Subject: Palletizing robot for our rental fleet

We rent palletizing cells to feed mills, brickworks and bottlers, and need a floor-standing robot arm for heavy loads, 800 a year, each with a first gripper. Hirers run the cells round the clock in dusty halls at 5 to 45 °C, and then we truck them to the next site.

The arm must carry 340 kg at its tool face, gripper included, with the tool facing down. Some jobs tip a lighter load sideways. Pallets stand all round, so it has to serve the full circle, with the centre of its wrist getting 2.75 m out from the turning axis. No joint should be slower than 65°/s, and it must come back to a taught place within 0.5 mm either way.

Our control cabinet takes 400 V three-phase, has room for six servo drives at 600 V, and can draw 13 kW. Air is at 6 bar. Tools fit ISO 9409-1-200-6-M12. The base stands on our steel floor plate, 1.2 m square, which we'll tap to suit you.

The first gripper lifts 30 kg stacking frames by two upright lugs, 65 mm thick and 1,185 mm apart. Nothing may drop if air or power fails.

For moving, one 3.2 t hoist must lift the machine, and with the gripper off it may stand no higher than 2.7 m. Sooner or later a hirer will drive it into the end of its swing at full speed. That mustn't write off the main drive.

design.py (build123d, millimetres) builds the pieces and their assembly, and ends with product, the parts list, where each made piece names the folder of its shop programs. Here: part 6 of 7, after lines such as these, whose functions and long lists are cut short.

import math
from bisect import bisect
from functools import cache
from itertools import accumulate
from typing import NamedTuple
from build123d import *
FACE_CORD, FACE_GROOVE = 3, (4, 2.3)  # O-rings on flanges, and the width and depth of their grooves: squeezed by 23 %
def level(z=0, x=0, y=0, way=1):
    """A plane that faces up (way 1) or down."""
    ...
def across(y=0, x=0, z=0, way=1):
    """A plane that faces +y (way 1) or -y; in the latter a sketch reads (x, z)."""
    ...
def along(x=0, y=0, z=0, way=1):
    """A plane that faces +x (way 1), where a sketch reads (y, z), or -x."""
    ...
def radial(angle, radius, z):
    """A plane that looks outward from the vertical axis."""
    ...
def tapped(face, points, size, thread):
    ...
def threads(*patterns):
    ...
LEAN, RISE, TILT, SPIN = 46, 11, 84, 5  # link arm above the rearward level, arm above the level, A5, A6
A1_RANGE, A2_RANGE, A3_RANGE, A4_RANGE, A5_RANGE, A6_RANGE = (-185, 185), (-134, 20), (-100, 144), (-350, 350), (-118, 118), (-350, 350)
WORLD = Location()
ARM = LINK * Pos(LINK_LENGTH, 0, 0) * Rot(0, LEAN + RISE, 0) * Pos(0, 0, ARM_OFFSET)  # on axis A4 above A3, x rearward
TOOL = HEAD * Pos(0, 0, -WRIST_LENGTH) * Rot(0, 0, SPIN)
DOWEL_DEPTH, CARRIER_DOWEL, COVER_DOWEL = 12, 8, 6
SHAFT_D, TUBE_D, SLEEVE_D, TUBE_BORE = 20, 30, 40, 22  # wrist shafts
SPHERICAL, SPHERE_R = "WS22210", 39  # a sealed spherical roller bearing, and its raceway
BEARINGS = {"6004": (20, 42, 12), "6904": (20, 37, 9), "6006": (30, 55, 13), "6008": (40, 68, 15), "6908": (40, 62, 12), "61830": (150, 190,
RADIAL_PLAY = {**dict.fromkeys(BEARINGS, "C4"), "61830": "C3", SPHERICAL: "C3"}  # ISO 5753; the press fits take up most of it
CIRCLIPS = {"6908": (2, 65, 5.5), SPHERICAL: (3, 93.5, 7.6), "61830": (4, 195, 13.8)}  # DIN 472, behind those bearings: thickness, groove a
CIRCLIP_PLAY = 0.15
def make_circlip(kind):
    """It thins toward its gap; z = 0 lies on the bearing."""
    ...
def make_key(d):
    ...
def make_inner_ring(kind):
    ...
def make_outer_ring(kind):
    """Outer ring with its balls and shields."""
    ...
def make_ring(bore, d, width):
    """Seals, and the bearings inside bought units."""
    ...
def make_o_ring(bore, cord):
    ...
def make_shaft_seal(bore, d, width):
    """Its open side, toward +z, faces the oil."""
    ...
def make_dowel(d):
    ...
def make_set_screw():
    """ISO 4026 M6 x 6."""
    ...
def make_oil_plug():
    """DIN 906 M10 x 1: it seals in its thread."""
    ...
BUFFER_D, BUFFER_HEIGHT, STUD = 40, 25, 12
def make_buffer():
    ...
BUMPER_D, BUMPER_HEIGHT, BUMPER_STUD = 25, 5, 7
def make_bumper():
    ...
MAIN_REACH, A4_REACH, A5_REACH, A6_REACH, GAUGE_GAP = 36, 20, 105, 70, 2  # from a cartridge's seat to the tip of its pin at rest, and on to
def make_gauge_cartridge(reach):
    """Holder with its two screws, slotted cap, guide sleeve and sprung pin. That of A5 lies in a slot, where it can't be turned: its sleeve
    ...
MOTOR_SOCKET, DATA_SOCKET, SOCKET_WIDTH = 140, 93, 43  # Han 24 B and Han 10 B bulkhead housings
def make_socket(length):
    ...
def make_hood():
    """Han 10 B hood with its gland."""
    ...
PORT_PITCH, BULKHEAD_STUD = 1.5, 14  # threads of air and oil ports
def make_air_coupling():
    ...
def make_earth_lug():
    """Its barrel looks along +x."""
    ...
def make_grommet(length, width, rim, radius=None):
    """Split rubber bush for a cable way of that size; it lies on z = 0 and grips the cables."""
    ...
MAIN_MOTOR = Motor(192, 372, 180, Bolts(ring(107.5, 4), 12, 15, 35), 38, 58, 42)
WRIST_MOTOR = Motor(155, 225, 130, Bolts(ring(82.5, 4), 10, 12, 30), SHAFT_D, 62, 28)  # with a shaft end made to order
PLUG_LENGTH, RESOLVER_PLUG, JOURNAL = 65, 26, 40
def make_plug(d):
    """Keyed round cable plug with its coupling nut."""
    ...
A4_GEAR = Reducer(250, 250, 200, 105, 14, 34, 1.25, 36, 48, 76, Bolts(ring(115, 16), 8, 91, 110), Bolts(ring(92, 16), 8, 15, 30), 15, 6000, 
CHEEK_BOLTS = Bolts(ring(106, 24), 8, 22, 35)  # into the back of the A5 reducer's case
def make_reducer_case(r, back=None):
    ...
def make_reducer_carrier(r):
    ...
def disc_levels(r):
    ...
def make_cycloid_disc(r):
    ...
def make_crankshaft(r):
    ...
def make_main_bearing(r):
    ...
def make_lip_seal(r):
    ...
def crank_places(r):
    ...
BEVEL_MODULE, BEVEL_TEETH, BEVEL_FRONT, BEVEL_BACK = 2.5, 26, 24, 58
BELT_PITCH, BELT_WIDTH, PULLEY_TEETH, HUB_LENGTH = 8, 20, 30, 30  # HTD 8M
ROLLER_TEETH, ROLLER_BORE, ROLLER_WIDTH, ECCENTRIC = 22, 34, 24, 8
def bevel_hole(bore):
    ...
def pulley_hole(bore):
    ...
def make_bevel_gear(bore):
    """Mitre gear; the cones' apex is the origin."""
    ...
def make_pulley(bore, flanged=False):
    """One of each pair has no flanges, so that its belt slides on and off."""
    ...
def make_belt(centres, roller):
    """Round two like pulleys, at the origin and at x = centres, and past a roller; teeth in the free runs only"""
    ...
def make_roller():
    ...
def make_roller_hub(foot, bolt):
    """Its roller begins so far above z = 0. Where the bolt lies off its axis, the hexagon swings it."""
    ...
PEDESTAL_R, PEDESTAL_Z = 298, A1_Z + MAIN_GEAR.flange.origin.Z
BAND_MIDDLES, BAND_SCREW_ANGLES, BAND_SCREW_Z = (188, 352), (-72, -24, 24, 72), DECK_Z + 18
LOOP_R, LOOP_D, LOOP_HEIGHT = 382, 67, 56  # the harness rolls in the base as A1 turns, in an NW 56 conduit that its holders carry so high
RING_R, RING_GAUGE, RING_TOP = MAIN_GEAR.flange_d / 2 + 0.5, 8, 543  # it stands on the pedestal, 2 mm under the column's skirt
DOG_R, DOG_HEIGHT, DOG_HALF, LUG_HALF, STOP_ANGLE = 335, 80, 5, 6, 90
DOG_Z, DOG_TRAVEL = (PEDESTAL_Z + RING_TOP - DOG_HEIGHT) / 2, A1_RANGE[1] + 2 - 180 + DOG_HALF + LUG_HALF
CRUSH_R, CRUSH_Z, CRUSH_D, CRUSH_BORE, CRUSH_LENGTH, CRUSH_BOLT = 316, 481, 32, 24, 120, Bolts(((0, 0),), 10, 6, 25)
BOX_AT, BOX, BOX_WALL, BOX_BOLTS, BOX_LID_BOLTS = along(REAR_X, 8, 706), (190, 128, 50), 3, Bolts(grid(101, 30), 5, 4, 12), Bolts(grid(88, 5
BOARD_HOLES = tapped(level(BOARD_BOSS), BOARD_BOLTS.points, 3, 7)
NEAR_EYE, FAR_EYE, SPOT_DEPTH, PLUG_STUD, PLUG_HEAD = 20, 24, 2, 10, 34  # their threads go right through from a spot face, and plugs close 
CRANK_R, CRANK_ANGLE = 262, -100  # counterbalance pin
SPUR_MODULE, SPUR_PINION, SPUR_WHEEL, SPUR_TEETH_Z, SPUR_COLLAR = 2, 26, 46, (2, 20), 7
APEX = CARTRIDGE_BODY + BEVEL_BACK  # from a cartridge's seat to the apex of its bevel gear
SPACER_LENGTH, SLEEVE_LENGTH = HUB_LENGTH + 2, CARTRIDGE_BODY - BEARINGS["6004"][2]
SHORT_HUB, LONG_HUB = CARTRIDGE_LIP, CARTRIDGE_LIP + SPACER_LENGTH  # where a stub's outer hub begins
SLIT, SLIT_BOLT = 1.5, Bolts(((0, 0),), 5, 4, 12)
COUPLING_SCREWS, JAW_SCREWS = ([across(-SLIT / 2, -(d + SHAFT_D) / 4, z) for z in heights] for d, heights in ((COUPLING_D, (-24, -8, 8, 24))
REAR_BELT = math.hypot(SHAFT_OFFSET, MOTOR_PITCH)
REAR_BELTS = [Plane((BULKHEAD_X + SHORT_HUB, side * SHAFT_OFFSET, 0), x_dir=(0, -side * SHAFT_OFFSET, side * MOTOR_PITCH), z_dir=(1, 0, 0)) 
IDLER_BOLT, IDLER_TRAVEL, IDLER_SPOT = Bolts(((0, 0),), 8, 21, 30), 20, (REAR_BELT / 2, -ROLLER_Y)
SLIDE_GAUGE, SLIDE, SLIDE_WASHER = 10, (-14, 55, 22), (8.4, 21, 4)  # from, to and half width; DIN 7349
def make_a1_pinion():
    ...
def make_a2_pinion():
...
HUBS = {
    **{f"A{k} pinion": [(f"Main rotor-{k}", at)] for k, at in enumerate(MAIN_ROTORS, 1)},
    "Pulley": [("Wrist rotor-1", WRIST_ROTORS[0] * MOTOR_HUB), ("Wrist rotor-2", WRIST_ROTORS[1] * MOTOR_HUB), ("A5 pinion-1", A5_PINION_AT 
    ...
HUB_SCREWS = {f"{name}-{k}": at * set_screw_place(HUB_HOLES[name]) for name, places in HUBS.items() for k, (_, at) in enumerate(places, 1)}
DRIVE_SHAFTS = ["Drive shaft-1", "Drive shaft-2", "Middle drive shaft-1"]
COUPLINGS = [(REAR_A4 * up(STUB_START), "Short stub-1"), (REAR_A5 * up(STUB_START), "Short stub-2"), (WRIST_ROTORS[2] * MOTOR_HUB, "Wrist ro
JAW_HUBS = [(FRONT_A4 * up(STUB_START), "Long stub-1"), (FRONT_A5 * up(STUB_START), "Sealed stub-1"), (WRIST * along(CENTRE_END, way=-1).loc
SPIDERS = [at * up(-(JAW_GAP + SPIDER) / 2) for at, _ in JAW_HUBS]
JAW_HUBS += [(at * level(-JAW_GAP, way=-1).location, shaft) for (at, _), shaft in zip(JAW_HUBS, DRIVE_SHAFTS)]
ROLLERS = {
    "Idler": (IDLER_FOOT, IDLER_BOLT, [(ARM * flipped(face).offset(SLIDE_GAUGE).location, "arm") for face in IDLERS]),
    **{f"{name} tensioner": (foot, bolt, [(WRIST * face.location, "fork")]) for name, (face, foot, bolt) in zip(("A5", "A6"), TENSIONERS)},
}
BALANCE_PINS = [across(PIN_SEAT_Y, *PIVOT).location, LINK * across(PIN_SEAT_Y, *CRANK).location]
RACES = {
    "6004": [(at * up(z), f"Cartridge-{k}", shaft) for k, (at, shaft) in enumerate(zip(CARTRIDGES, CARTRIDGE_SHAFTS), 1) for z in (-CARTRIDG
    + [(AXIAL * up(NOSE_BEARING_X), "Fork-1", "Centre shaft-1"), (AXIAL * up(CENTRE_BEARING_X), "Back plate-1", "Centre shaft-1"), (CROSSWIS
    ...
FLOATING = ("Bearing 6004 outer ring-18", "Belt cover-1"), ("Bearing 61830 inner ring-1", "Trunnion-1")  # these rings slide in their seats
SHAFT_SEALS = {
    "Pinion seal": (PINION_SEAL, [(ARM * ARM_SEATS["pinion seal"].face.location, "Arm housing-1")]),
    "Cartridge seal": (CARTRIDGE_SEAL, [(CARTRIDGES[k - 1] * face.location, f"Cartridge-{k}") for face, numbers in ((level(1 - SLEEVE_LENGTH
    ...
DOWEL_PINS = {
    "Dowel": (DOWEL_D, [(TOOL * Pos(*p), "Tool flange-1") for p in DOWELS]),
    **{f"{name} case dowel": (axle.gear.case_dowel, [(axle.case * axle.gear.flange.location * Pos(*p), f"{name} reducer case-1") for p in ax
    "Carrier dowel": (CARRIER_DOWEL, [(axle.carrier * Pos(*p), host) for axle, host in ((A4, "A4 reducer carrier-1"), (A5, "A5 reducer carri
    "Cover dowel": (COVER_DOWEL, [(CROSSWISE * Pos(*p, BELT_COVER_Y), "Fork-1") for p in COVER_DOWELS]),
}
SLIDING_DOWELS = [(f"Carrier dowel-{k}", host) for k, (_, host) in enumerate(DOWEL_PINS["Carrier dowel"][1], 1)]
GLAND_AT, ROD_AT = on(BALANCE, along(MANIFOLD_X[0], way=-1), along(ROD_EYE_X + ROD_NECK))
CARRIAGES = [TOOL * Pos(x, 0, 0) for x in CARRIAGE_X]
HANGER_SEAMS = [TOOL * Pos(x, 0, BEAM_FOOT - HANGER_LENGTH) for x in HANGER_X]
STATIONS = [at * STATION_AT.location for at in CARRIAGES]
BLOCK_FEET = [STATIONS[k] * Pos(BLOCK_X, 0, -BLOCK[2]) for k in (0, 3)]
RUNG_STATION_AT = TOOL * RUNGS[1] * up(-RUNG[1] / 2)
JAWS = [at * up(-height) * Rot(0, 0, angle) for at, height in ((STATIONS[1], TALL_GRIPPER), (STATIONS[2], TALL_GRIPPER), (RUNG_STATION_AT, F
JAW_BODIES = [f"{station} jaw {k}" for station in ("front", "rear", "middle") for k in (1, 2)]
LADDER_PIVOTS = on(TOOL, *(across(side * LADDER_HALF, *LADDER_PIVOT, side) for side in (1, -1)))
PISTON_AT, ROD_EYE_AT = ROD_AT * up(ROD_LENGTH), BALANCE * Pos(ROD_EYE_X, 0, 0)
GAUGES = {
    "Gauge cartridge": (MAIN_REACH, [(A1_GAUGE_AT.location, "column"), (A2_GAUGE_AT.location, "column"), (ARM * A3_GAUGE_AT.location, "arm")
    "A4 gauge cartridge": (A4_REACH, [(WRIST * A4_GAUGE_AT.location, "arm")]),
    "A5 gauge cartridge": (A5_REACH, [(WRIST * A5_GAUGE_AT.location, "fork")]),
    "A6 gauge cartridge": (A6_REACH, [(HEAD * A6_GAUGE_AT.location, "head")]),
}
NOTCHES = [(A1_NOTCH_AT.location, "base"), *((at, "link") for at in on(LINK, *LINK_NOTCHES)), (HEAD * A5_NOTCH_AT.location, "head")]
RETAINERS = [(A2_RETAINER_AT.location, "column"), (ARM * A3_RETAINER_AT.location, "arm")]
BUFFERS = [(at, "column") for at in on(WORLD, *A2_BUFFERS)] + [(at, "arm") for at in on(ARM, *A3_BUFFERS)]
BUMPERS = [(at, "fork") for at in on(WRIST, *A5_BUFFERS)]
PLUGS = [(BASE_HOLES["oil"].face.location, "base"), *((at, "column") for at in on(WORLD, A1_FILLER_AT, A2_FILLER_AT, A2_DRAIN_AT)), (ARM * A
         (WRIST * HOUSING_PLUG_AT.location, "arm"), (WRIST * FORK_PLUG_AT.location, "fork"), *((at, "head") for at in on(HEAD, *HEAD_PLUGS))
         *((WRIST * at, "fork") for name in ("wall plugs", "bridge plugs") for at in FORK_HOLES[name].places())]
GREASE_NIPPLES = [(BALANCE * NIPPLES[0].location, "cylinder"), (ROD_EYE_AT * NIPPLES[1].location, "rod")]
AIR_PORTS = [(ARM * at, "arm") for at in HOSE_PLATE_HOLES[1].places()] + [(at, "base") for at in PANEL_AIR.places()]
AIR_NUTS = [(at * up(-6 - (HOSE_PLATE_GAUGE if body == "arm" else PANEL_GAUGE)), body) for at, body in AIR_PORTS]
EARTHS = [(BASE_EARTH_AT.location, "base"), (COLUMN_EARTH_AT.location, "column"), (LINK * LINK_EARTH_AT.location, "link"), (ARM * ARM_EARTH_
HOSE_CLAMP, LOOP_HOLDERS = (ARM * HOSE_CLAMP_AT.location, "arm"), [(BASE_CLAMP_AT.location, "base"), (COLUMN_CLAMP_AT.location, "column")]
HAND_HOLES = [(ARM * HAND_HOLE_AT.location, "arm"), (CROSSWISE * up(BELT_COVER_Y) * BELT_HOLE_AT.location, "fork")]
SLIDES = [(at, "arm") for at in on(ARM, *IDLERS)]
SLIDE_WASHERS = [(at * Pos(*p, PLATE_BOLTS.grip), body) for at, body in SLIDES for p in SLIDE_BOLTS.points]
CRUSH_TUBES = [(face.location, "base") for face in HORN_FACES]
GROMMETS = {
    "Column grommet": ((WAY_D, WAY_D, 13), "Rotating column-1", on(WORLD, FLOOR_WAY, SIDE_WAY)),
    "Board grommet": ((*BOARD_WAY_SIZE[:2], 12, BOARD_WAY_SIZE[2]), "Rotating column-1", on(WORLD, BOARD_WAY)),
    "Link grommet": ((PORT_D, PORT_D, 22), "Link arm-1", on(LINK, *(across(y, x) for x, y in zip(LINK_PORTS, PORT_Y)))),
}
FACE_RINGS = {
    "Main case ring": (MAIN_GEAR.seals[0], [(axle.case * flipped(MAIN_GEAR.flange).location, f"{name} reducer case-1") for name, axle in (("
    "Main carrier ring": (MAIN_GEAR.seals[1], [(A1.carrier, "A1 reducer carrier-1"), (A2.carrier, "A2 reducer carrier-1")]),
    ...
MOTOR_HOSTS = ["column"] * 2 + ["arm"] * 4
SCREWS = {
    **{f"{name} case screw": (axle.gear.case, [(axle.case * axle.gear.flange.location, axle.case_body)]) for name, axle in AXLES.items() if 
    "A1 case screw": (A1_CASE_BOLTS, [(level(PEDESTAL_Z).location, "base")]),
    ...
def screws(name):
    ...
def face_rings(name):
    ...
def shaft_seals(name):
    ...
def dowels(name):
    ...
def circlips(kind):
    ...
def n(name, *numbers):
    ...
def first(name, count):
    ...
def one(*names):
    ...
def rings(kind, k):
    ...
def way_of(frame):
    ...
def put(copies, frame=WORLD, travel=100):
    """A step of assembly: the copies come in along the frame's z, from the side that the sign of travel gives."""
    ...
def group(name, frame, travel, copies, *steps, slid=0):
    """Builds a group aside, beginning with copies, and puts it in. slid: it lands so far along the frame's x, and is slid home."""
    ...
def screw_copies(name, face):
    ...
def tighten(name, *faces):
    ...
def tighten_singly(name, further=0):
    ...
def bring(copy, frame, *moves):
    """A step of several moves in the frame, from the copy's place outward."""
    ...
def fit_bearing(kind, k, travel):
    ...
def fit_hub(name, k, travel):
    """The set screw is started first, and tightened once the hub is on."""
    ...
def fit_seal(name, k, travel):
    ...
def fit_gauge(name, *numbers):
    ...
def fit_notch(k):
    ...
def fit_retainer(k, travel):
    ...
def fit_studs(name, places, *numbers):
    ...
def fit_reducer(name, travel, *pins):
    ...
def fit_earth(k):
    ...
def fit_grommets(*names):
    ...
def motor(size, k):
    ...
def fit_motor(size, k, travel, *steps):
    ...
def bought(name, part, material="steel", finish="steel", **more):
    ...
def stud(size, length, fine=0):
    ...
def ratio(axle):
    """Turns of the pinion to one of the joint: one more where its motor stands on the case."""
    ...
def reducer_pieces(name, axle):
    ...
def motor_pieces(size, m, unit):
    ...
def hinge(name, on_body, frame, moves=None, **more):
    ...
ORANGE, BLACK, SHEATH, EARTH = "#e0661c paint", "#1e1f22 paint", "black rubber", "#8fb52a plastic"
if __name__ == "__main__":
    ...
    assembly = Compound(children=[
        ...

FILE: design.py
        A5.case * make_reducer_case(A5.gear, CHEEK_BOLTS),  # A5 reducer case-1
        A5.carrier * make_reducer_carrier(A5.gear),  # A5 reducer carrier-1
        *[A5.case * up(z) * make_main_bearing(A5.gear) for z in A5.gear.races],  # A5 reducer main bearing
        A5.case * up(-A5.gear.gap - 8) * make_lip_seal(A5.gear),  # A5 reducer seal-1
        *[A5.carrier * up(z) * make_cycloid_disc(A5.gear) for z in disc_levels(A5.gear)],  # A5 reducer disc
        *[A5.carrier * at * make_crankshaft(A5.gear) for at in crank_places(A5.gear)],  # A5 reducer crankshaft
        A6.case * make_reducer_case(A6.gear, None),  # A6 reducer case-1
        A6.carrier * make_reducer_carrier(A6.gear),  # A6 reducer carrier-1
        *[A6.case * up(z) * make_main_bearing(A6.gear) for z in A6.gear.races],  # A6 reducer main bearing
        A6.case * up(-A6.gear.gap - 8) * make_lip_seal(A6.gear),  # A6 reducer seal-1
        *[A6.carrier * up(z) * make_cycloid_disc(A6.gear) for z in disc_levels(A6.gear)],  # A6 reducer disc
        *[A6.carrier * at * make_crankshaft(A6.gear) for at in crank_places(A6.gear)],  # A6 reducer crankshaft
        *face_rings("Main case ring"),  # Main case ring
        *face_rings("Main carrier ring"),  # Main carrier ring
        *face_rings("Elbow case ring"),  # Elbow case ring
        *face_rings("Elbow carrier ring"),  # Elbow carrier ring
        *face_rings("Motor ring"),  # Motor ring
        *face_rings("Accumulator ring"),  # Accumulator ring
        *face_rings("Gauge ring"),  # Gauge ring
        *shaft_seals("Pinion seal"),  # Pinion seal
        *shaft_seals("Cartridge seal"),  # Cartridge seal
        *shaft_seals("Trunnion seal"),  # Trunnion seal
        *shaft_seals("Hollow shaft seal"),  # Hollow shaft seal
        *shaft_seals("Centre shaft seal"),  # Centre shaft seal
        *shaft_seals("Head seal"),  # Head seal
        MAIN_ROTORS[0] * make_a1_pinion(),  # A1 pinion-1
        MAIN_ROTORS[1] * make_a2_pinion(),  # A2 pinion-1
        MAIN_ROTORS[2] * make_a3_pinion(),  # A3 pinion-1
        AXIAL * make_a4_pinion(),  # A4 pinion-1
        A5_PINION_AT * make_a5_pinion(),  # A5 pinion-1
        A6_PINION_AT * make_a6_pinion(),  # A6 pinion-1
        *[at * make_cartridge() for at in CARTRIDGES],  # Cartridge
        *[at * make_short_stub() for at in (REAR_A4, REAR_A5)],  # Short stub
        *[at * make_sealed_stub() for at in (FRONT_A5, CROSS_A6)],  # Sealed stub
        *[at * make_long_stub() for at in (FRONT_A4, CROSS_A5)],  # Long stub
        *[at * up(SHORT_HUB) * make_spacer() for at in (FRONT_A4, CROSS_A5)],  # Spacer
        *[CARTRIDGES[k - 1] * up(-SLEEVE_LENGTH) * make_bearing_sleeve() for k in SLEEVED],  # Bearing sleeve
        *[SHAFTS[name].at * make_drive_shaft() for name in first("Drive shaft", 2)],  # Drive shaft
        SHAFTS["Middle drive shaft-1"].at * make_middle_drive_shaft(),  # Middle drive shaft-1
        AXIAL * make_centre_shaft(),  # Centre shaft-1
        AXIAL * make_a5_tube(),  # A5 tube-1
        AXIAL * up(TUBE_SPACER[0]) * make_tube_spacer(),  # Tube spacer-1
        AXIAL * END_AT.location * make_ring(8.4, 24, END_BOLT.grip),  # Shaft washer-1
        CROSSWISE * up(BELT_COVER_Y - PINION_SPACER) * make_ring(*SPACER_RING),  # Spacer ring-1
        AXIAL * up(A4_WHEEL_X - WHEEL_SPACER[2]) * make_ring(*WHEEL_SPACER),  # Wheel spacer-1
        HOLLOW_AT * make_hollow_shaft(),  # Hollow shaft-1
        *[at * make_coupling() for at, _ in COUPLINGS],  # Coupling
        *[at * make_jaw_hub() for at, _ in JAW_HUBS],  # Jaw hub
        *[at * make_spider() for at in SPIDERS],  # Spider
        *[at * make_set_screw() for at in HUB_SCREWS.values()],  # Hub screw
        *[at * make_key(SHAFT_D) for _, at in KEYS["Key"]],  # Key
        *[at * make_key(TUBE_D) for _, at in KEYS["Low key"]],  # Low key
        *[at * make_pulley(SHAFT_D) for _, at in HUBS["Pulley"]],  # Pulley
        *[at * make_pulley(SHAFT_D, True) for _, at in HUBS["Flanged pulley"]],  # Flanged pulley
        *[at * make_pulley(SLEEVE_D) for _, at in HUBS["Hollow shaft pulley"]],  # Hollow shaft pulley
        *[at * make_bevel_gear(SHAFT_D) for _, at in HUBS["Bevel gear"]],  # Bevel gear
        *[at * make_bevel_gear(TUBE_D) for _, at in HUBS["Tube bevel gear"]],  # Tube bevel gear
        *[at * make_spur_pinion() for _, at in HUBS["Spur pinion"]],  # Spur pinion
        *[at * make_a4_wheel() for _, at in HUBS["A4 wheel"]],  # A4 wheel
        *[at * make_a5_wheel() for _, at in HUBS["A5 wheel"]],  # A5 wheel
        *[at * make_belt(REAR_BELT, IDLER_SPOT) for at in on(ARM, *REAR_BELTS)],  # Motor belt
        CROSSWISE * up(APEX + LONG_HUB) * make_belt(A5_CROSS_X, BELT_ROLLERS[0]),  # A5 belt-1
        CROSSWISE * up(APEX + SHORT_HUB) * make_belt(A6_CROSS_X, BELT_ROLLERS[1]),  # A6 belt-1
        *[at * make_idler_slide() for at, _ in SLIDES],  # Idler slide
        *[at * make_ring(*SLIDE_WASHER) for at, _ in SLIDE_WASHERS],  # Slide washer
        *[at * make_roller_hub(*ROLLERS["Idler"][:2]) for at, _ in ROLLERS["Idler"][2]],  # Idler hub
        *[at * up(ROLLERS["Idler"][0]) * make_roller() for at, _ in ROLLERS["Idler"][2]],  # Idler roller
        *[at * make_roller_hub(*ROLLERS["A5 tensioner"][:2]) for at, _ in ROLLERS["A5 tensioner"][2]],  # A5 tensioner hub
        *[at * up(ROLLERS["A5 tensioner"][0]) * make_roller() for at, _ in ROLLERS["A5 tensioner"][2]],  # A5 tensioner roller
        *[at * make_roller_hub(*ROLLERS["A6 tensioner"][:2]) for at, _ in ROLLERS["A6 tensioner"][2]],  # A6 tensioner hub
        *[at * up(ROLLERS["A6 tensioner"][0]) * make_roller() for at, _ in ROLLERS["A6 tensioner"][2]],  # A6 tensioner roller
        *[at * make_inner_ring("6004") for at, *_ in RACES["6004"]],  # Bearing 6004 inner ring
        *[at * make_outer_ring("6004") for at, *_ in RACES["6004"]],  # Bearing 6004 outer ring
        *[at * make_inner_ring("6904") for at, *_ in RACES["6904"]],  # Bearing 6904 inner ring
        *[at * make_outer_ring("6904") for at, *_ in RACES["6904"]],  # Bearing 6904 outer ring
        *[at * make_inner_ring("6006") for at, *_ in RACES["6006"]],  # Bearing 6006 inner ring
        *[at * make_outer_ring("6006") for at, *_ in RACES["6006"]],  # Bearing 6006 outer ring
        *[at * make_inner_ring("6008") for at, *_ in RACES["6008"]],  # Bearing 6008 inner ring
        *[at * make_outer_ring("6008") for at, *_ in RACES["6008"]],  # Bearing 6008 outer ring
        *[at * make_inner_ring("6908") for at, *_ in RACES["6908"]],  # Bearing 6908 inner ring
        *[at * make_outer_ring("6908") for at, *_ in RACES["6908"]],  # Bearing 6908 outer ring
        *[at * make_inner_ring("61830") for at, *_ in RACES["61830"]],  # Bearing 61830 inner ring
        *[at * make_outer_ring("61830") for at, *_ in RACES["61830"]],  # Bearing 61830 outer ring
        *[at * make_inner_ring(SPHERICAL) for at, *_ in RACES[SPHERICAL]],  # Bearing WS22210 inner ring
        *[at * make_outer_ring(SPHERICAL) for at, *_ in RACES[SPHERICAL]],  # Bearing WS22210 outer ring
        *circlips("6908"),  # Circlip 62
        *circlips(SPHERICAL),  # Circlip 90
        *circlips("61830"),  # Circlip 190
        *[at * make_pivot_pin() for at in BALANCE_PINS],  # Pivot pin
        *[at * up(PIN_END) * make_pin_cap() for at in BALANCE_PINS],  # Pin cap
        *[at * up(LADDER_GAUGE) * make_retainer() for at in LADDER_PIVOTS],  # Retainer
        BALANCE * make_pivot_eye(),  # Pivot eye-1
        BALANCE * make_cylinder_cap(),  # Cylinder cap-1
        BALANCE * make_cylinder_barrel(),  # Cylinder barrel-1
        BALANCE * make_manifold(),  # Manifold-1
        GLAND_AT * make_gland(),  # Gland-1
        ROD_AT * make_piston_rod(),  # Piston rod-1
        PISTON_AT * make_piston(),  # Piston-1
        ROD_EYE_AT * make_rod_eye(),  # Rod eye-1
        GLAND_AT * up(GLAND_GROOVE) * make_o_ring(BORE_SEAL, SEAL_CORD),  # Bore seal-1
        GLAND_AT * up(ROD_GUIDE[1] + 0.1) * make_rod_guide(),  # Rod guide-1
        GLAND_AT * level(ROD_SEAL[2], way=-1).location * make_rod_seal(),  # Rod seal-1
        GLAND_AT * up(ROD_WIPER[1]) * make_rod_wiper(),  # Rod wiper-1
        PISTON_AT * up(SOCKET_GROOVE) * make_o_ring(SOCKET_SEAL, SEAL_CORD),  # Socket seal-1
        PISTON_AT * up(PISTON_SEAL[1] + 0.1) * make_piston_seal(),  # Piston seal-1
        PISTON_AT * up(PISTON_GUIDE[1] + 0.1) * make_piston_guide(),  # Piston guide-1
        *[at * make_fitting(*NIPPLE) for at, _ in GREASE_NIPPLES],  # Grease nipple
        BALANCE * BREATHER_AT.location * make_fitting(*BREATHER),  # Breather-1
        BALANCE * MANIFOLD_PLUGS[0].location * make_fitting(*CHARGING_COUPLING),  # Charging coupling-1
        BALANCE * MANIFOLD_PLUGS[1].location * make_fitting(*BURSTING_DISC),  # Bursting disc-1
        *[at * make_accumulator() for at in on(BALANCE, *BOTTLES)],  # Accumulator
        BALANCE * DIAL_AT.location * make_pressure_gauge(),  # Pressure gauge-1
        BALANCE * make_accumulator_guard(),  # Accumulator guard-1
        TOOL * make_adapter_plate(),  # Adapter plate-1
        *dowels("Dowel"),  # Dowel
        TOOL * make_saddle(),  # Saddle-1
        TOOL * make_beam(),  # Beam-1
        *[TOOL * Rot(0, 0, angle) * Pos(x, BEAM / 2, BEAM_TOP) * make_gusset() for angle in (0, 180) for x in (GUSSET_X, -GUSSET_X)],  # Gusset
        *[TOOL * Pos(x, 0, BEAM_FOOT) * make_hanger() for x in HANGER_X],  # Hanger
        *[at * make_hanger_plug() for at in HANGER_SEAMS],  # Hanger plug
        *[at * make_hanger_foot() for at in HANGER_SEAMS],  # Hanger foot
        TOOL * END_STOP_AT.location * make_end_stop(),  # End stop-1
        *[at * up(BEAM / 2 - LADDER_HALF) * make_ladder_boss() for at in LADDER_PIVOTS],  # Ladder boss
        *[TOOL * Pos(0, y, 0) * make_ladder_side() for y in (LADDER_HALF + LADDER_GAUGE, -LADDER_HALF)],  # Ladder side
        *[TOOL * at * make_rung() for at in RUNGS],  # Rung
        *[at * make_carriage() for at in CARRIAGES],  # Carriage
        *[at * make_carriage_cap() for at in CARRIAGES],  # Carriage cap
        *[STATIONS[k] * make_end_block() for k in (0, 3)],  # End block
        *[BLOCK_FEET[1] * Pos(*p, STUD_SEAT - STUD_REACH) * make_stud() for p in BLOCK_BOLTS.points],  # Stud
        BLOCK_FEET[0] * make_sensor_plate(),  # Sensor plate-1
        BLOCK_FEET[0] * SENSOR_AT.location * make_distance_sensor(),  # Distance sensor-1
        *[STATIONS[k] * make_gripper_body(TALL_GRIPPER) for k in (1, 2)],  # Gripper body
        RUNG_STATION_AT * make_gripper_body(FLAT_GRIPPER),  # Flat gripper body-1
        *[at * make_jaw() for at in JAWS[:4]],  # Gripper jaw
        *[at * make_jaw() for at in JAWS[4:]],  # Flat gripper jaw
        *[at * make_long_finger() for at in JAWS[:4]],  # Long finger
        *[at * make_finger_pad() for at in JAWS[:4]],  # Finger pad
        *[at * make_hook_finger() for at in JAWS[4:]],  # Hook finger
        STATIONS[1] * STOP_ARM_AT.location * make_stop_arm(),  # Stop arm-1
        TOOL * VALVES_AT.location * make_valve_terminal(),  # Valve terminal-1
        TOOL * Pos(285, 0, BEAM_Z) * make_cable_tie(),  # Cable tie-1
        *screws("A1 case screw"),  # A1 case screw
        *screws("Notch plate screw"),  # Notch plate screw
        *screws("Crush tube screw"),  # Crush tube screw
        *screws("Gauge screw"),  # Gauge screw
        *screws("Notch screw"),  # Notch screw
        *screws("A2 case screw"),  # A2 case screw
        *screws("A3 case screw"),  # A3 case screw
        *screws("A4 case screw"),  # A4 case screw
        *screws("A5 case screw"),  # A5 case screw
        *screws("A6 case screw"),  # A6 case screw
        *screws("A1 carrier screw"),  # A1 carrier screw
        *screws("A2 carrier screw"),  # A2 carrier screw
        *screws("A3 carrier screw"),  # A3 carrier screw
        *screws("A4 carrier screw"),  # A4 carrier screw
        *screws("A5 carrier screw"),  # A5 carrier screw
        *screws("A6 carrier screw"),  # A6 carrier screw
        *screws("Main motor screw"),  # Main motor screw
        *screws("Wrist motor screw"),  # Wrist motor screw
        *screws("Band screw"),  # Band screw
        *screws("Panel screw"),  # Panel screw
        *screws("Motor socket screw"),  # Motor socket screw
        *screws("Data socket screw"),  # Data socket screw
        *screws("Rear cover screw"),  # Rear cover screw
        *screws("Board screw"),  # Board screw
        *screws("Box screw"),  # Box screw
        *screws("Box lid screw"),  # Box lid screw

        *screws("Bearing retainer screw"),  # Bearing retainer screw
        *screws("Bracket screw"),  # Bracket screw
        *screws("Side cap screw"),  # Side cap screw
        *screws("Rib screw"),  # Rib screw
        *screws("Hub cover screw"),  # Hub cover screw
        *screws("Elbow cover screw"),  # Elbow cover screw
        *screws("Cartridge screw"),  # Cartridge screw
        *screws("Motor plate screw"),  # Motor plate screw
        *screws("Counterweight screw"),  # Counterweight screw
        *screws("Strap screw"),  # Strap screw
        *screws("Hose clamp screw"),  # Hose clamp screw
        *screws("Earth screw"),  # Earth screw
        *screws("Hand hole screw"),  # Hand hole screw
        *screws("Idler screw"),  # Idler screw
        *screws("Slide screw"),  # Slide screw
        *screws("A5 tensioner screw"),  # A5 tensioner screw
        *screws("A6 tensioner screw"),  # A6 tensioner screw
        *screws("Shaft end screw"),  # Shaft end screw
        *screws("Coupling screw"),  # Coupling screw
        *screws("Jaw hub screw"),  # Jaw hub screw
        *screws("Steady screw"),  # Steady screw
        *screws("Nose screw"),  # Nose screw
        *screws("Hose plate screw"),  # Hose plate screw
        *screws("Extension screw"),  # Extension screw
        *screws("Cap screw"),  # Cap screw
        *screws("Lid screw"),  # Lid screw
        *screws("Trunnion screw"),  # Trunnion screw
        *screws("Belt cover screw"),  # Belt cover screw
        *screws("Gland screw"),  # Gland screw
        *screws("Piston screw"),  # Piston screw
        *screws("Guard screw"),  # Guard screw
        *screws("Pin screw"),  # Pin screw
        *screws("Tool screw"),  # Tool screw
        *screws("Saddle screw"),  # Saddle screw
        *screws("Carriage screw"),  # Carriage screw
        *screws("Carriage cap screw"),  # Carriage cap screw
        *screws("End stop screw"),  # End stop screw
        *screws("Hanger screw"),  # Hanger screw
        *screws("Station screw"),  # Station screw
        *screws("Sensor plate screw"),  # Sensor plate screw
        *screws("Sensor screw"),  # Sensor screw
        *screws("Stop arm screw"),  # Stop arm screw
        *screws("Valve screw"),  # Valve screw
        *screws("Ladder screw"),  # Ladder screw
        *screws("Rung screw"),  # Rung screw
        *screws("Rung station screw"),  # Rung station screw
        *screws("Finger screw"),  # Finger screw
    ])

    IRON, ALLOY, BAR, STEEL, C45, GEAR_STEEL = "ductile iron", "aluminium A356", "aluminium 6061-T6", "mild steel S235", "steel C45", "case-hardening steel 16MnCr5"
    # The foundry ages the aluminium castings to T6 and stress-relieves the iron ones, for which the shop has no step
    MADE = {
        (IRON, ORANGE): ["Base frame", "Rotating column", "Link arm"],
        ("cast iron", BLACK): ["Counterweight"],
        (IRON, BLACK): ["Gland"],
        (IRON, "steel"): ["Piston"],
        (ALLOY, ORANGE): ["Arm housing", "Arm extension", "Wrist housing", "Fork", "Wrist head"],
        (BAR, ORANGE): ["Motor plate", "Wrist cap", "Wrist lid", "Belt cover", "Carriage", "Carriage cap", "Stop arm"],
        (BAR, "aluminium"): ["Back plate", "Cartridge", "Adapter plate", "Sensor plate", "Ladder side", "Rung", "Hook finger"],
        (BAR, BLACK): ["End block", "Long finger", "Side cap"],
        (STEEL, ORANGE): ["Hub cover", "Elbow cover", "Hand hole cover", "Saddle", "Beam", "Gusset", "Hanger", "Hanger plug", "Hanger foot", "End stop", "Ladder boss"],
        (STEEL, BLACK): ["Base band", "Connector panel", "Rear cover", "Cover side", "Hose plate", "Retainer", "Notch plate"],
        (STEEL, "steel"): ["Bearing retainer"],
        (STEEL, "zinc steel"): ["Cable bracket", "Cable strap", "Accumulator guard", "Shim", "Idler slide", "Crush tube"],
        ("structural steel S355", BLACK): ["Pivot eye", "Cylinder cap", "Cylinder barrel", "Manifold", "Rod eye", "Stop ring", "Stop dog"],
        ("alloy steel 42CrMo4", "chrome"): ["Piston rod"],
        ("alloy steel 42CrMo4", "steel"): ["Pivot pin"],
        (C45, "blackened steel"): ["Pin cap", "Gauge notch"],
        (C45, "steel"): ["Trunnion", "Tool flange", "Short stub", "Sealed stub", "Long stub", "Spacer", "Tube spacer", "Bearing sleeve", "Drive shaft", "Middle drive shaft", "Centre shaft", "A5 tube", "Hollow shaft", "Shaft steady"],
        (GEAR_STEEL, "steel"): [*(f"{name} pinion" for name in AXLES), "Spur pinion", "A4 wheel", "A5 wheel"],
        ("FR4", "green plastic"): ["Resolver board"],
    }
    GRIPPER, FLAT = (f"pneumatic gripper cylinder, double-acting, with closing spring and check valves that keep the grip, parallel jaws on rack and pinion, {2 * JAW_STROKE} mm stroke, {force} N" for force in (900, 300))
    JAW_THREADS = threads(FINGER_BOLTS.tapped(FINGER_AT))
    pieces = {
        **{name: {"folder": name.lower().replace(" ", "_"), "material": material, "finish": finish} for (material, finish), names in MADE.items() for name in names},
        **{name: {"bought": f"ISO4762 M{bolts.size}x{bolts.length}", "finish": ORANGE if name in ("A5 case screw", "A6 case screw", "Cap screw", "Lid screw") else "blackened steel"} for name, (bolts, _) in SCREWS.items()},
        **{name: piece for axis, axle in AXLES.items() for name, piece in reducer_pieces(axis, axle).items()},
        **motor_pieces("Main", MAIN_MOTOR, "AC servo motor 600 V 8 kW at 3000 rpm, 48 N m continuous at standstill, 150 N m peak, with 24 V brake, resolver and thermistor"),
        **motor_pieces("Wrist", WRIST_MOTOR, "AC servo motor 600 V 3.5 kW at 3000 rpm, 14 N m continuous at standstill, 40 N m peak, with 24 V brake, resolver and thermistor"),
        **{f"Bearing {kind} {part} ring": bought("{} bearing {} {}, sealed, {} x {} x {}".format("spherical roller" if kind == SPHERICAL else "ball", kind, RADIAL_PLAY[kind], *BEARINGS[kind]), make(kind))
           for kind in BEARINGS for part, make in (("inner", make_inner_ring), ("outer", make_outer_ring))},
        **{f"Circlip {BEARINGS[kind][1]}": bought(f"bore circlip DIN 472 {BEARINGS[kind][1]} x {gauge}, groove {groove} x {gauge + CIRCLIP_PLAY}", make_circlip(kind), "spring steel", "blackened steel") for kind, (gauge, groove, _) in CIRCLIPS.items()},
        "Motor socket": bought("Han 24 B bulkhead socket with insert K 6/6, six contacts of 690 V 100 A and six of 16 A", make_socket(MOTOR_SOCKET), "aluminium", "grey paint"),
        "Data socket": bought("Han 10 B bulkhead socket, 250 V 10 A", make_socket(DATA_SOCKET), "aluminium", "grey paint"),
        "Tool plug": bought("Han 10 B hood with gland, 250 V 10 A", make_hood(), "aluminium", "grey paint"),
        "Main power plug": bought("M40 motor plug, 630 V 75 A", make_plug(MAIN_MOTOR.plug), "aluminium", "steel"),
        "Wrist power plug": bought("M23 motor plug, 630 V 30 A", make_plug(WRIST_MOTOR.plug), "aluminium", "steel"),
        "Resolver plug": bought("M23 signal plug, 12 poles", make_plug(RESOLVER_PLUG), "aluminium", "steel"),
        "Air coupling": bought("bulkhead air coupling DN 7, M12 x 1.5", make_air_coupling(), threads=stud(12, BULKHEAD_STUD, PORT_PITCH)),
        "Bulkhead nut": {"bought": f"ISO4035 M12x{PORT_PITCH}"},
        "Earth lug": bought("ring cable lug M8, 16 mm2", make_earth_lug(), "copper", "copper"),
        **{name: bought("split cable grommet for a {} x {} hole".format(*sizes), make_grommet(*sizes), "rubber", "black rubber") for name, (sizes, _, _) in GROMMETS.items()},
        "Standoff": bought("male-female hexagon standoff M3 x 8 + 6", make_standoff(), "brass", "brass", threads=stud(3, STANDOFF_STUD) + threads(tapped(level(STANDOFF_HEIGHT), [(0, 0)], 3, STANDOFF_STUD))),
        "Board box": bought("die-cast box 190 x 128 x 50, IP65, with fixing lugs and seven EMC cable glands", make_board_box(), "aluminium", "grey paint", threads=threads(BOARD_HOLES, BOX_LID_BOLTS.tapped(level(BOX[2])))),
        "Box lid": bought("lid with gasket for the die-cast box 190 x 128", make_box_lid(), "aluminium", "grey paint"),
        "Hose clamp": bought("conduit holder NW 48", make_hose_clamp(HOSE_D, HOSE_HEIGHT), "PA6", "black plastic"),
        "Loop holder": bought("conduit holder NW 56", make_hose_clamp(LOOP_D, LOOP_HEIGHT), "PA6", "black plastic"),
        "Band clamp": bought("tension band clamp 310 mm with cable holder", make_band_clamp(), finish=BLACK),
        **{name: bought(f"mastering gauge cartridge, {'8 mm sleeve' if plain else 'M8'}, pin {reach}", make_gauge_cartridge(reach), threads=[] if plain else stud(8, STUD)) for name, (reach, _) in GAUGES.items() for plain in [reach == A5_REACH]},
        "Buffer": bought("polyurethane buffer 40 x 25, M8 stud", make_buffer(), "rubber", "black rubber", threads=stud(8, STUD)),
        "Bumper": bought("polyurethane bumper 25 x 5, M6 stud", make_bumper(), "rubber", "black rubber", threads=stud(6, BUMPER_STUD)),
        "Slide washer": bought("thick washer DIN 7349 M8", make_ring(*SLIDE_WASHER), finish="zinc steel"),
        "Oil plug": bought("taper screw plug DIN 906 M10 x 1", make_oil_plug(), threads=stud(10, 10, 1)),
        "Coupling": bought("rigid clamping shaft coupling 20 x 42 x 65, keyed", make_coupling(), finish="blackened steel", threads=threads(*map(SLIT_BOLT.tapped, COUPLING_SCREWS))),
        "Jaw hub": bought("clamping hub of a backlash-free jaw coupling, size 19, bore 20, keyed", make_jaw_hub(), "aluminium", "aluminium", threads=threads(*map(SLIT_BOLT.tapped, JAW_SCREWS))),
        "Spider": bought("polyurethane spider, size 19, 64 Shore D, 26 N m, 52 N m peak", make_spider(), "rubber", "#2f8f4f plastic"),
        "Hub screw": {"bought": "ISO4026 M6x6"},
        "Key": bought("parallel key DIN 6885 A 6 x 6 x 25", make_key(SHAFT_D)),
        "Low key": bought("parallel key DIN 6885-3 A 6 x 4 x 25", make_key(TUBE_D)),
        "Pulley": bought("timing pulley 30-8M-20, bore 20", make_pulley(SHAFT_D), threads=threads(pulley_hole(SHAFT_D))),
        "Flanged pulley": bought("timing pulley 30-8M-20 with flanges, bore 20", make_pulley(SHAFT_D, True), threads=threads(pulley_hole(SHAFT_D))),
        **{f"{name} {part}": bought(f"{kind} toothed tension roller {ROLLER_TEETH}-8M x {ROLLER_WIDTH} on sealed bearings, foot {foot:g}", shape)
           for name, (foot, bolt, _) in ROLLERS.items() for kind in ["plain" if name == "Idler" else "eccentric"] for part, shape in (("hub", make_roller_hub(foot, bolt)), ("roller", make_roller()))},
        "Shaft washer": bought("large washer ISO 7093 M8", make_ring(8.4, 24, END_BOLT.grip)),
        "Spacer ring": bought("spacer ring 20 x 26 x 5", make_ring(*SPACER_RING)),
        "Wheel spacer": bought("spacer ring 40 x 46 x 5", make_ring(*WHEEL_SPACER)),
        "Hollow shaft pulley": bought("timing pulley 30-8M-20, bore 40", make_pulley(SLEEVE_D), threads=threads(pulley_hole(SLEEVE_D))),
        "Bevel gear": bought("hardened mitre gear, module 2.5, 26 teeth, bore 20", make_bevel_gear(SHAFT_D), threads=threads(bevel_hole(SHAFT_D))),
        "Tube bevel gear": bought("hardened mitre gear, module 2.5, 26 teeth, bore 30", make_bevel_gear(TUBE_D), threads=threads(bevel_hole(TUBE_D))),
        **{name: bought(f"timing belt {BELT_PITCH * (math.ceil(2 * centres / BELT_PITCH) + PULLEY_TEETH)}-8M-20, high-power, aramid cord", make_belt(centres, roller), "rubber", "#d9a521 plastic", flexible=True)
           for name, centres, roller in (("Motor belt", REAR_BELT, IDLER_SPOT), ("A5 belt", A5_CROSS_X, BELT_ROLLERS[0]), ("A6 belt", A6_CROSS_X, BELT_ROLLERS[1]))},
        "Bore seal": {"bought": f"ORING {BORE_SEAL}x{SEAL_CORD}"},
        "Socket seal": {"bought": f"ORING {SOCKET_SEAL}x{SEAL_CORD}"},
        "Rod seal": bought("rod seal, polyurethane U-cup 40 x 50 x 7, 400 bar", make_rod_seal(), "rubber", "#2a7fc8 plastic"),
        "Rod wiper": bought("rod wiper 40 x 50 x 7, polyurethane in a steel case", make_rod_wiper(), "rubber", "black rubber"),
        "Piston seal": bought("piston seal 80 x 64.5 x 6.3, PTFE ring on an nbr energiser, 400 bar", make_piston_seal(), "rubber", "black rubber"),
        "Rod guide": bought("slit guide ring 40 x 43 x 9.5, bronze-filled PTFE", make_rod_guide(), "PTFE", "#7a5a34 plastic", flexible=True),
        "Piston guide": bought("slit guide ring 77 x 80 x 14.8, bronze-filled PTFE", make_piston_guide(), "PTFE", "#7a5a34 plastic", flexible=True),
        "Grease nipple": bought("grease nipple DIN 71412 A M6", make_fitting(*NIPPLE), finish="zinc steel", threads=stud(6, FITTING_STUD)),
        "Breather": bought("sintered breather M10 x 1", make_fitting(*BREATHER), "brass", "brass", threads=stud(10, FITTING_STUD, 1)),
        "Charging coupling": bought("charging and bleeding coupling with check valve and cap, taper M10 x 1, 630 bar", make_fitting(*CHARGING_COUPLING), finish="zinc steel", threads=stud(10, FITTING_STUD, 1)),
        "Bursting disc": bought(f"bursting disc plug, relieves at {BURST_BAR} bar, taper M10 x 1", make_fitting(*BURSTING_DISC), finish="zinc steel", threads=stud(10, FITTING_STUD, 1)),
        **{name: {"bought": f"ORING {bore:g}x{FACE_CORD}"} for name, (bore, _) in FACE_RINGS.items()},
        **{name: bought("rotary shaft seal {} x {} x {}, type A, nbr".format(*sizes), make_shaft_seal(*sizes), "rubber", "black rubber") for name, (sizes, _) in SHAFT_SEALS.items()},
        "Nose cap": bought("sealing end cap {} x {}, nbr on steel".format(*NOSE_CAP), make_nose_cap(), "rubber", "black rubber"),
        "Deck plug": bought(f"plastic screw plug M{NEAR_EYE}", make_deck_plug(), "PA6", "#c9b89a plastic", threads=stud(NEAR_EYE, PLUG_STUD)),
        "Lug plug": bought(f"plastic screw plug M{FAR_EYE}", make_lug_plug(), "PA6", "#c9b89a plastic", threads=stud(FAR_EYE, PLUG_STUD)),
        "Accumulator": bought("bladder accumulator 6 l, 330 bar, nitrogen", make_accumulator(), finish=BLACK, threads=stud(BOTTLE_PORT, BOTTLE_STUD, PORT_PITCH)),
        "Pressure gauge": bought("pressure gauge 63, 0 to 400 bar, back entry", make_pressure_gauge(), "aluminium", threads=stud(12, 12, PORT_PITCH)),
        **{name: {"bought": f"ISO2338 {d}x{2 * DOWEL_DEPTH}"} for name, (d, _) in DOWEL_PINS.items()},
        "Carrier dowel": bought(f"dowel pin ISO 2338, {CARRIER_DOWEL} h8 x {2 * DOWEL_DEPTH}", make_dowel(CARRIER_DOWEL)),
        "Finger pad": bought("nbr friction pad 65 x 20 x 3", make_finger_pad(), "rubber", "black rubber"),
        "Stud": bought(f"set screw with dog point, ISO 4028 M{BLOCK_BOLTS.size} x {STUD_LENGTH}", make_stud(), threads=stud(BLOCK_BOLTS.size, STUD_LENGTH - STUD_REACH)),
        "Distance sensor": bought("laser distance sensor 24 V 10 W", make_distance_sensor(), "PA6", "#2a2b2e plastic", threads=threads(SENSOR_BOLTS.tapped(level()))),
        "Gripper body": bought(GRIPPER, make_gripper_body(TALL_GRIPPER), "aluminium", "#55584f paint", threads=threads(*gripper_holes(TALL_GRIPPER))),
        "Flat gripper body": bought(FLAT, make_gripper_body(FLAT_GRIPPER), "aluminium", "aluminium", threads=threads(*gripper_holes(FLAT_GRIPPER))),
        "Gripper jaw": bought(GRIPPER, make_jaw(), finish="blackened steel", threads=JAW_THREADS),
        "Flat gripper jaw": bought(FLAT, make_jaw(), finish="blackened steel", threads=JAW_THREADS),
        "Valve terminal": bought("valve terminal, four 5/2 double solenoid valves 24 V 1 W that stay as they were last switched, with sensor inputs", make_valve_terminal(), "aluminium", "aluminium"),
        "Cable tie": bought("cable tie 8 x 450", make_cable_tie(), "PA6", "black plastic", flexible=True),
    }
    pieces["Piston rod"]["threads"], pieces["Rod eye"]["threads"] = stud(ROD_THREAD, ROD_STUD, ROD_PITCH), threads(NECK_HOLE)

    bodies = {
        "base": one("Base frame", "Connector panel", "Notch plate") + first("Base band", 2) + first("Motor socket", 3) + first("Data socket", 2),
        "stop dog": one("Stop ring", "Stop dog"),
        "column": one("Rotating column", "Rear cover", "Cover side", "Cable bracket", "Lug plug", "Side cap", "Board box", "Box lid", "Resolver board", "Pivot pin", "Pin cap") + first("Deck plug", 2) + first("Standoff", 6),
        "link": one("Link arm", "Hub cover", "Elbow cover") + n("Pivot pin", 2) + n("Pin cap", 2),
        "arm": one("Arm housing", "Counterweight", "Motor plate", "Cable strap", "Hose clamp", "Shim", "Hose plate", "Tool plug", "Arm extension", "Back plate", "Wrist housing", "Band clamp", "A4 reducer input bearing")
        + n("Data socket", 3) + first("Motor belt", 2),
        "fork": one("Fork", "Nose cap", "Shaft steady", "Wrist cap", "Wrist lid", "Belt cover", "Trunnion", "A5 belt", "A6 belt"),
        "head": one("Wrist head"),
        "flange": one("Tool flange", "Adapter plate", "Saddle", "Beam", "Sensor plate", "Distance sensor", "Flat gripper body", "Stop arm", "End stop", "Valve terminal", "Cable tie")
        + [copy for name, count in (("Retainer", 2), ("Gusset", 4), ("Hanger", 2), ("Hanger plug", 2), ("Hanger foot", 2), ("Ladder boss", 2), ("Ladder side", 2), ("Rung", 2), ("Carriage", 4), ("Carriage cap", 4),
                                   ("End block", 2), ("Stud", 4), ("Gripper body", 2)) for copy in first(name, count)],
        "cylinder": one("Pivot eye", "Cylinder cap", "Cylinder barrel", "Manifold", "Gland", "Bore seal", "Rod guide", "Rod seal", "Rod wiper", "Breather", "Charging coupling", "Bursting disc", "Pressure gauge", "Accumulator guard") + first("Accumulator", 2),
        "rod": one("Piston rod", "Piston", "Rod eye", "Socket seal", "Piston seal", "Piston guide"),
        **{body: [jaw, finger] for body, jaw, finger in zip(JAW_BODIES, first("Gripper jaw", 4) + first("Flat gripper jaw", 2), first("Long finger", 4) + first("Hook finger", 2))},
        **{f"A{k} rotor": n("Main rotor", k) for k in (1, 2, 3)},
        **{f"A{k + 3} rotor": n("Wrist rotor", k) for k in (1, 2, 3)},
    }

    def carry(body, copies):
        bodies.setdefault(body, []).extend(copies)

    def body_of(copy):
        return next(body for body, copies in bodies.items() if copy in copies)

    for axis, axle in AXLES.items():
        carry(axle.case_body, one(f"{axis} reducer case", f"{axis} reducer seal") + first(f"{axis} reducer main bearing", 2))
        carry(axle.carrier_body, one(f"{axis} reducer carrier") + first(f"{axis} reducer disc", 2))
        for k in (1, 2):
            carry(f"{axis} crank {k}", n(f"{axis} reducer crankshaft", k))
    for k, host in enumerate(MOTOR_HOSTS):
        size = "Main" if k < 3 else "Wrist"
        carry(host, motor(size, k % 3 + 1)[:-1] + n(f"{size} power plug", k % 3 + 1) + n("Resolver plug", k + 1))
    for name, hosts in (("Cartridge", CARTRIDGE_HOSTS), ("Spacer", ("A4 shaft", "A5 cross shaft")), ("Tube spacer", ["A5 tube"]), ("Shaft washer", ["A6 rotor"]), ("Spacer ring", ["A5 pinion"]),
                        ("Wheel spacer", ["A4 pinion"]), ("Bearing sleeve", ("A4 shaft", "A5 shaft with A4", "A6 pinion")), ("Finger pad", JAW_BODIES[:4])):
        for k, host in enumerate(hosts, 1):
            carry(host, n(name, k))
    for name, places in (("Gauge notch", NOTCHES), ("Buffer", BUFFERS), ("Bumper", BUMPERS), ("Bearing retainer", RETAINERS), ("Oil plug", PLUGS), ("Grease nipple", GREASE_NIPPLES), ("Air coupling", AIR_PORTS), ("Bulkhead nut", AIR_NUTS),
                         ("Earth lug", EARTHS), ("Loop holder", LOOP_HOLDERS), ("Hand hole cover", HAND_HOLES), ("Crush tube", CRUSH_TUBES), ("Idler slide", SLIDES), ("Slide washer", SLIDE_WASHERS),
                         *((name, places) for name, (_, places) in GAUGES.items()), *((f"{name} hub", places) for name, (_, _, places) in ROLLERS.items())):
        for k, (_, host) in enumerate(places, 1):
            carry(host, n(name, k))
    for name, shaft in SHAFTS.items():
        carry(shaft.body, [name])
    for name, (_, faces) in SCREWS.items():
        for k, (_, host) in enumerate(faces):
            carry(host, screw_copies(name, k))
    ROLLING = {f"{name} roller-{k}": (at * up(foot + ROLLER_WIDTH / 2), host) for name, (foot, _, places) in ROLLERS.items() for k, (at, host) in enumerate(places, 1)}
    bodies.update({copy.replace("-", " "): [copy] for copy in ROLLING})
    # The keys' tight fit, P9, the dowels' m6 in H7 and the seals' outsides are drawn size on size
    pressed = [(f"{name}-{k}", shaft) for table in (HUBS, KEYS) for name, places in table.items() for k, (shaft, _) in enumerate(places, 1)]
    pressed += [pair for kind, places in RACES.items() for k, (_, outer, inner) in enumerate(places, 1) for pair in zip(rings(kind, k), (inner, outer)) if pair not in FLOATING]
    pressed += [(f"{name}-{k}", host) for name, (_, host, places) in GROMMETS.items() for k in range(1, len(places) + 1)]
    pressed += [(f"{name}-{k}", host) for table in (SHAFT_SEALS, DOWEL_PINS) for name, (_, places) in table.items() for k, (_, host) in enumerate(places, 1) if (f"{name}-{k}", host) not in SLIDING_DOWELS]
    clamped = [(f"{name}-{k}", shaft) for name, places in (("Coupling", COUPLINGS), ("Jaw hub", JAW_HUBS)) for k, (_, shaft) in enumerate(places, 1)]
    spiders = list(zip(first("Spider", 3), first("Jaw hub", 3)))
    clips = [(f"Circlip {BEARINGS[kind][1]}-{k}", outer) for kind in CIRCLIPS for k, (_, outer, _) in enumerate(RACES[kind], 1)]
    for copy, host in [*pressed, *FLOATING, *SLIDING_DOWELS, *clamped, *spiders, *clips, *((f"{name}-{k}", host) for name, (_, places) in FACE_RINGS.items() for k, (_, host) in enumerate(places, 1))]:
        carry(body_of(host), [copy])
    for k, hub in enumerate(HUB_SCREWS, 1):
        carry(body_of(hub), n("Hub screw", k))
    clamped += [*zip(first("Coupling", 3), DRIVE_SHAFTS), ("Band clamp-1", "Wrist housing-1")]
    glued = list(zip(first("Finger pad", 4), first("Long finger", 4)))
    pressed += [("Pivot pin-1", "Rotating column-1"), ("Pivot pin-2", "Link arm-1"), ("Nose cap-1", "Fork-1"), ("Rod wiper-1", "Gland-1")]
    pressed += [("Tool plug-1", "Data socket-3")] + [(f"{size} power plug-{k}", f"{size} motor housing-{k}") for size in ("Main", "Wrist") for k in (1, 2, 3)]
    pressed += [(f"Resolver plug-{k + 1}", f"{'Main' if k < 3 else 'Wrist'} motor housing-{k % 3 + 1}") for k in range(6)]
    pressed += [("Bore seal-1", "Gland-1"), ("Rod seal-1", "Gland-1"), ("Piston seal-1", "Piston-1")]  # sprung into their grooves

    # Screws are class 12.9, those on aluminium tightened as 8.8; set screws, the rod's thread and the screws of shafts, piston and pins go in with locking compound. The oil of A1 to A3, the wrist's fluid grease and the sealant on its flanges are left off
    welded = [("Cover side-1", "Rear cover-1"), ("Stop dog-1", "Stop ring-1"), ("Cylinder cap-1", "Pivot eye-1"), ("Cylinder cap-1", "Cylinder barrel-1"), ("Manifold-1", "Cylinder barrel-1")]
    welded += [(copy, "Beam-1") for copy in one("Saddle") + first("Gusset", 4) + first("Hanger", 2) + first("Ladder boss", 2)] + [(copy, "Saddle-1") for copy in first("Gusset", 4)] + list(zip(first("Hanger plug", 2), first("Hanger", 2)))

    POSE = {"A1": 0, "A2": LEAN - 180, "A3": 180 - LEAN - RISE, "A4": 0, "A5": TILT, "A6": -SPIN}
    RANGES = dict(zip(AXLES, (A1_RANGE, A2_RANGE, A3_RANGE, A4_RANGE, A5_RANGE, A6_RANGE)))
    CHAIN = ["base", "column", "link", "arm", "fork", "head", "flange"]
    SENSE = {name: Rot(180, 0, 0) if name in ("A2", "A3", "A5") else WORLD for name in AXLES}
    joints = [hinge(name, CHAIN[k], axle.case * up(-axle.gear.length / 2) * SENSE[name], CHAIN[k + 1], range=[end - POSE[name] for end in RANGES[name]]) for k, (name, axle) in enumerate(AXLES.items())]
    UNFOLDED, REACHED_OUT = {"A2": 25, "A3": -20, "A5": 12}, {"A2": 84, "A3": -26, "A5": -41}
    joints[-1]["after"] = REACHED_OUT  # the beam swings all round only with the arm reached out; nearer in, its ends meet the link arm
    joints += [hinge(f"{name} crank {k}", axle.carrier_body, axle.carrier * at * up(-axle.gear.length / 2) * SENSE[name]) for name, axle in AXLES.items() for k, at in enumerate(crank_places(axle.gear), 1)]
    joints += [hinge(f"A{k + 1} rotor", MOTOR_HOSTS[k], at * up(20)) for k, at in enumerate(MAIN_ROTORS + WRIST_ROTORS[:2])]
    joints += [
        hinge("A4 shaft", "arm", REAR_A4), hinge("A4 pinion", "arm", AXIAL * up(A4_BEARING_X + 6)),
        hinge("A5 shaft with A4", "arm", REAR_A5 * up(-6)), hinge("A5 shaft", "A5 shaft with A4", REAR_A5 * up(-6)),
        hinge("A5 tube", "fork", AXIAL * up(FORK_END + 14)), hinge("A5 cross shaft", "fork", CROSS_A5), hinge("A5 pinion", "fork", CROSSWISE * SENSE["A5"]),
        # The A6 motor stands in the arm, on the fork's axis: its rotor's turn is counted from the fork
        hinge("A6 rotor", "fork", AXIAL * up(NOSE_BEARING_X + 6)), hinge("A6 cross shaft", "fork", CROSS_A6), hinge("A6 hollow shaft", "head", CROSSWISE * up(BEVEL_BACK + 6)), hinge("A6 pinion", "head", A6_PINION_AT),
        *(hinge(copy.replace("-", " "), host, at) for copy, (at, host) in ROLLING.items()),
        hinge("stop dog", "base", up((PEDESTAL_Z + RING_TOP) / 2), range=[-DOG_TRAVEL, DOG_TRAVEL]),
        hinge("balance pivot", "column", BALANCE * across().location, "cylinder", range=[-2, 30]),
        {"name": "balance stroke", "type": "slide", "on": "cylinder", "moves": "rod", "at": list(GLAND_AT.position), "axis": way_of(GLAND_AT), "range": [SPAN - CRANK_R + ROD_EYE_X - 2, 300]},
        *({"name": body, "type": "slide", "on": "flange", "moves": body, "at": list(at.position), "axis": way_of(at * across(way=-1).location), "range": [0, JAW_STROKE]} for at, body in zip(JAWS, JAW_BODIES)),
    ]

    def couple(follows, drive, follower, driver, **more):
        return {"follows": follows, "drive": drive, "between": [follower, driver], **more}

    # A crank turns once for each pin that its discs pass. The controller adds to the wrist's motors what A4 and A5 carry round.
    couples = [couple(f"{name} crank {k}", name, f"{name} reducer crankshaft-{k}", f"{name} reducer {part}-1", ratio=axle.gear.pins * way, unit=True)
               for name, axle in AXLES.items() for part, way in [("case", 1) if name in ("A3", "A4") else ("disc", -1)] for k in (1, 2)]
    couples += [couple(body, name, f"{name} pinion-1", f"{name} reducer crankshaft-1", ratio=ratio(AXLES[name]) * way)
                for name, body, way in (("A1", "A1 rotor", 1), ("A2", "A2 rotor", 1), ("A3", "A3 rotor", -1), ("A5", "A5 pinion", 1), ("A6", "A6 pinion", 1))]
    couples += [
        couple("A4 pinion", "A4 crank 1", "A4 pinion-1", "A4 reducer crankshaft-1", ratio=-A4_GEAR.stage),
        couple("A4 shaft", "A4 pinion", "Spur pinion-1", "A4 wheel-1", ratio=-SPUR_WHEEL / SPUR_PINION),
        couple("A4 rotor", "A4 shaft", "Pulley-1", "Flanged pulley-1", belt="Motor belt-1"),
        couple("A5 cross shaft", "A5 pinion", "Flanged pulley-3", "Pulley-3", belt="A5 belt-1"),
        couple("A5 tube", "A5 cross shaft", "Tube bevel gear-1", "Bevel gear-1", ratio=-1),
        couple("A5 shaft", "A5 tube", "Spur pinion-2", "A5 wheel-1", ratio=-SPUR_WHEEL / SPUR_PINION),
        couple("A5 shaft with A4", "A4", "Spur pinion-2", "A5 wheel-1", ratio=-SPUR_WHEEL / SPUR_PINION),
        couple("A5 rotor", "A5 shaft", "Pulley-2", "Flanged pulley-2", belt="Motor belt-2"),
        couple("A6 hollow shaft", "A6 pinion", "Tube bevel gear-2", "Bevel gear-3", ratio=-1),
        couple("A6 cross shaft", "A6 hollow shaft", "Flanged pulley-4", "Hollow shaft pulley-1", belt="A6 belt-1"),
        couple("A6 rotor", "A6 cross shaft", "Bevel gear-4", "Bevel gear-2", ratio=-1),
        *(couple(JAW_BODIES[k + 1], JAW_BODIES[k], bodies[JAW_BODIES[k + 1]][0], bodies[JAW_BODIES[k]][0], ratio=1, unit=True) for k in (0, 2, 4)),
    ]

    # At the joint: the motor's torque times the gearing times 0.8, or what the reducer bears if that is less. The counterbalance takes two thirds of A2's load.
    RATINGS = {"A1": (8700, 22000, 90), "A2": (8700, 27000, 80), "A3": (8400, 21000, 75), "A4": (2000, 5700, 90), "A5": (2600, 6000, 83), "A6": (1550, 4000, 130)}
    drives = [{"joint": name, "by": [f"{size} stator-{k % 3 + 1}", f"{size} rotor-{k % 3 + 1}"], "rated": rated, "peak": peak, "speed": speed, "brake": True, **({"with": "A4"} if k > 3 else {})}
              for k, (name, (rated, peak, speed)) in enumerate(RATINGS.items()) for size in ["Main" if k < 3 else "Wrist"]]
    drives += [{"joint": JAW_BODIES[k], "by": [case, bodies[JAW_BODIES[k]][0]], "rated": force, "peak": force, "speed": 60} for k, case, force in ((0, "Gripper body-1", 900), (2, "Gripper body-2", 900), (4, "Flat gripper body-1", 300))]

    FRONT, TOOL_SIDE = ARM * along(way=-1).location, TOOL * across(way=-1).location
    order = [
        {"put": one("Base frame")},
        *fit_studs("Oil plug", PLUGS, 1), *fit_earth(1), put(n("Loop holder", 1), WORLD, 20), *tighten("Hose clamp screw", 1),
        *(put(n("Crush tube", k), at, 20) for k, (at, _) in enumerate(CRUSH_TUBES, 1)), *tighten_singly("Crush tube screw", CRUSH_LENGTH - CRUSH_BOLT.length),
        *fit_reducer("A1", 150), *tighten("A1 case screw"),
        put(one("Notch plate"), WORLD, 30), *tighten("Notch plate screw"), *fit_notch(1), *group("stop ring", WORLD, 100, one("Stop ring"), put(one("Stop dog"), radial(STOP_ANGLE, 0, 0).location, 20)),
        put(one("Connector panel"), across().location), *tighten("Panel screw"),
        put(first("Motor socket", 3) + first("Data socket", 2) + n("Air coupling", 3, 4), across().location, 30), put(n("Bulkhead nut", 3, 4), across().location, -14), *tighten("Motor socket screw"), *tighten("Data socket screw", 0, 1),
        *(put(n("Base band", k), radial(angle, 0, 0).location, 450) for k, angle in enumerate(BAND_MIDDLES, 1)), *tighten("Band screw"),
        *group("column", WORLD, 100, one("Rotating column"), *fit_studs("Oil plug", PLUGS, 2, 3, 4), *fit_earth(2), *fit_grommets("Column grommet", "Board grommet"), put(n("Loop holder", 2), WORLD, -20), *tighten("Hose clamp screw", 2),
               fit_bearing("6008", 1, 130), *fit_retainer(1, 120), *fit_reducer("A2", 130), *tighten("A2 case screw"),
               put(one("Pivot pin"), BALANCE_PINS[0], 35), *fit_studs("Buffer", BUFFERS, 1, 2), *fit_gauge("Gauge cartridge", 1), bring("Gauge cartridge-2", WORLD, (0, -120, 0), (80, 0, 450))),
        *tighten("A1 carrier screw"), *(put([plug], WORLD, 20) for plug in first("Deck plug", 2) + one("Lug plug")),
        *fit_motor("Main", 1, 420, *fit_hub("A1 pinion", 1, -60)),
        *group("link", A2.case, 100, one("Link arm"), put(n("Pivot pin", 2), BALANCE_PINS[1], 35), *fit_notch(2), *fit_notch(3), *fit_earth(3), *fit_grommets("Link grommet")),
        *tighten("A2 carrier screw"), put(one("Hub cover"), A2.case, 160), *tighten("Hub cover screw"),
        *fit_motor("Main", 2, 600, *fit_hub("A2 pinion", 1, -60)),
        *group("arm", A3.case, -100, one("Arm housing"), *fit_studs("Oil plug", PLUGS, 5, 6, 7, 8, 9), *fit_studs("Buffer", BUFFERS, 3, 4), *fit_gauge("Gauge cartridge", 3), *fit_earth(4),
               fit_seal("Pinion seal", 1, 115), fit_bearing("6008", 2, 110), *fit_retainer(2, 100), *fit_reducer("A3", 110, put(first("A3 case dowel", 4), A3.case, -15)), *tighten("A3 case screw")),
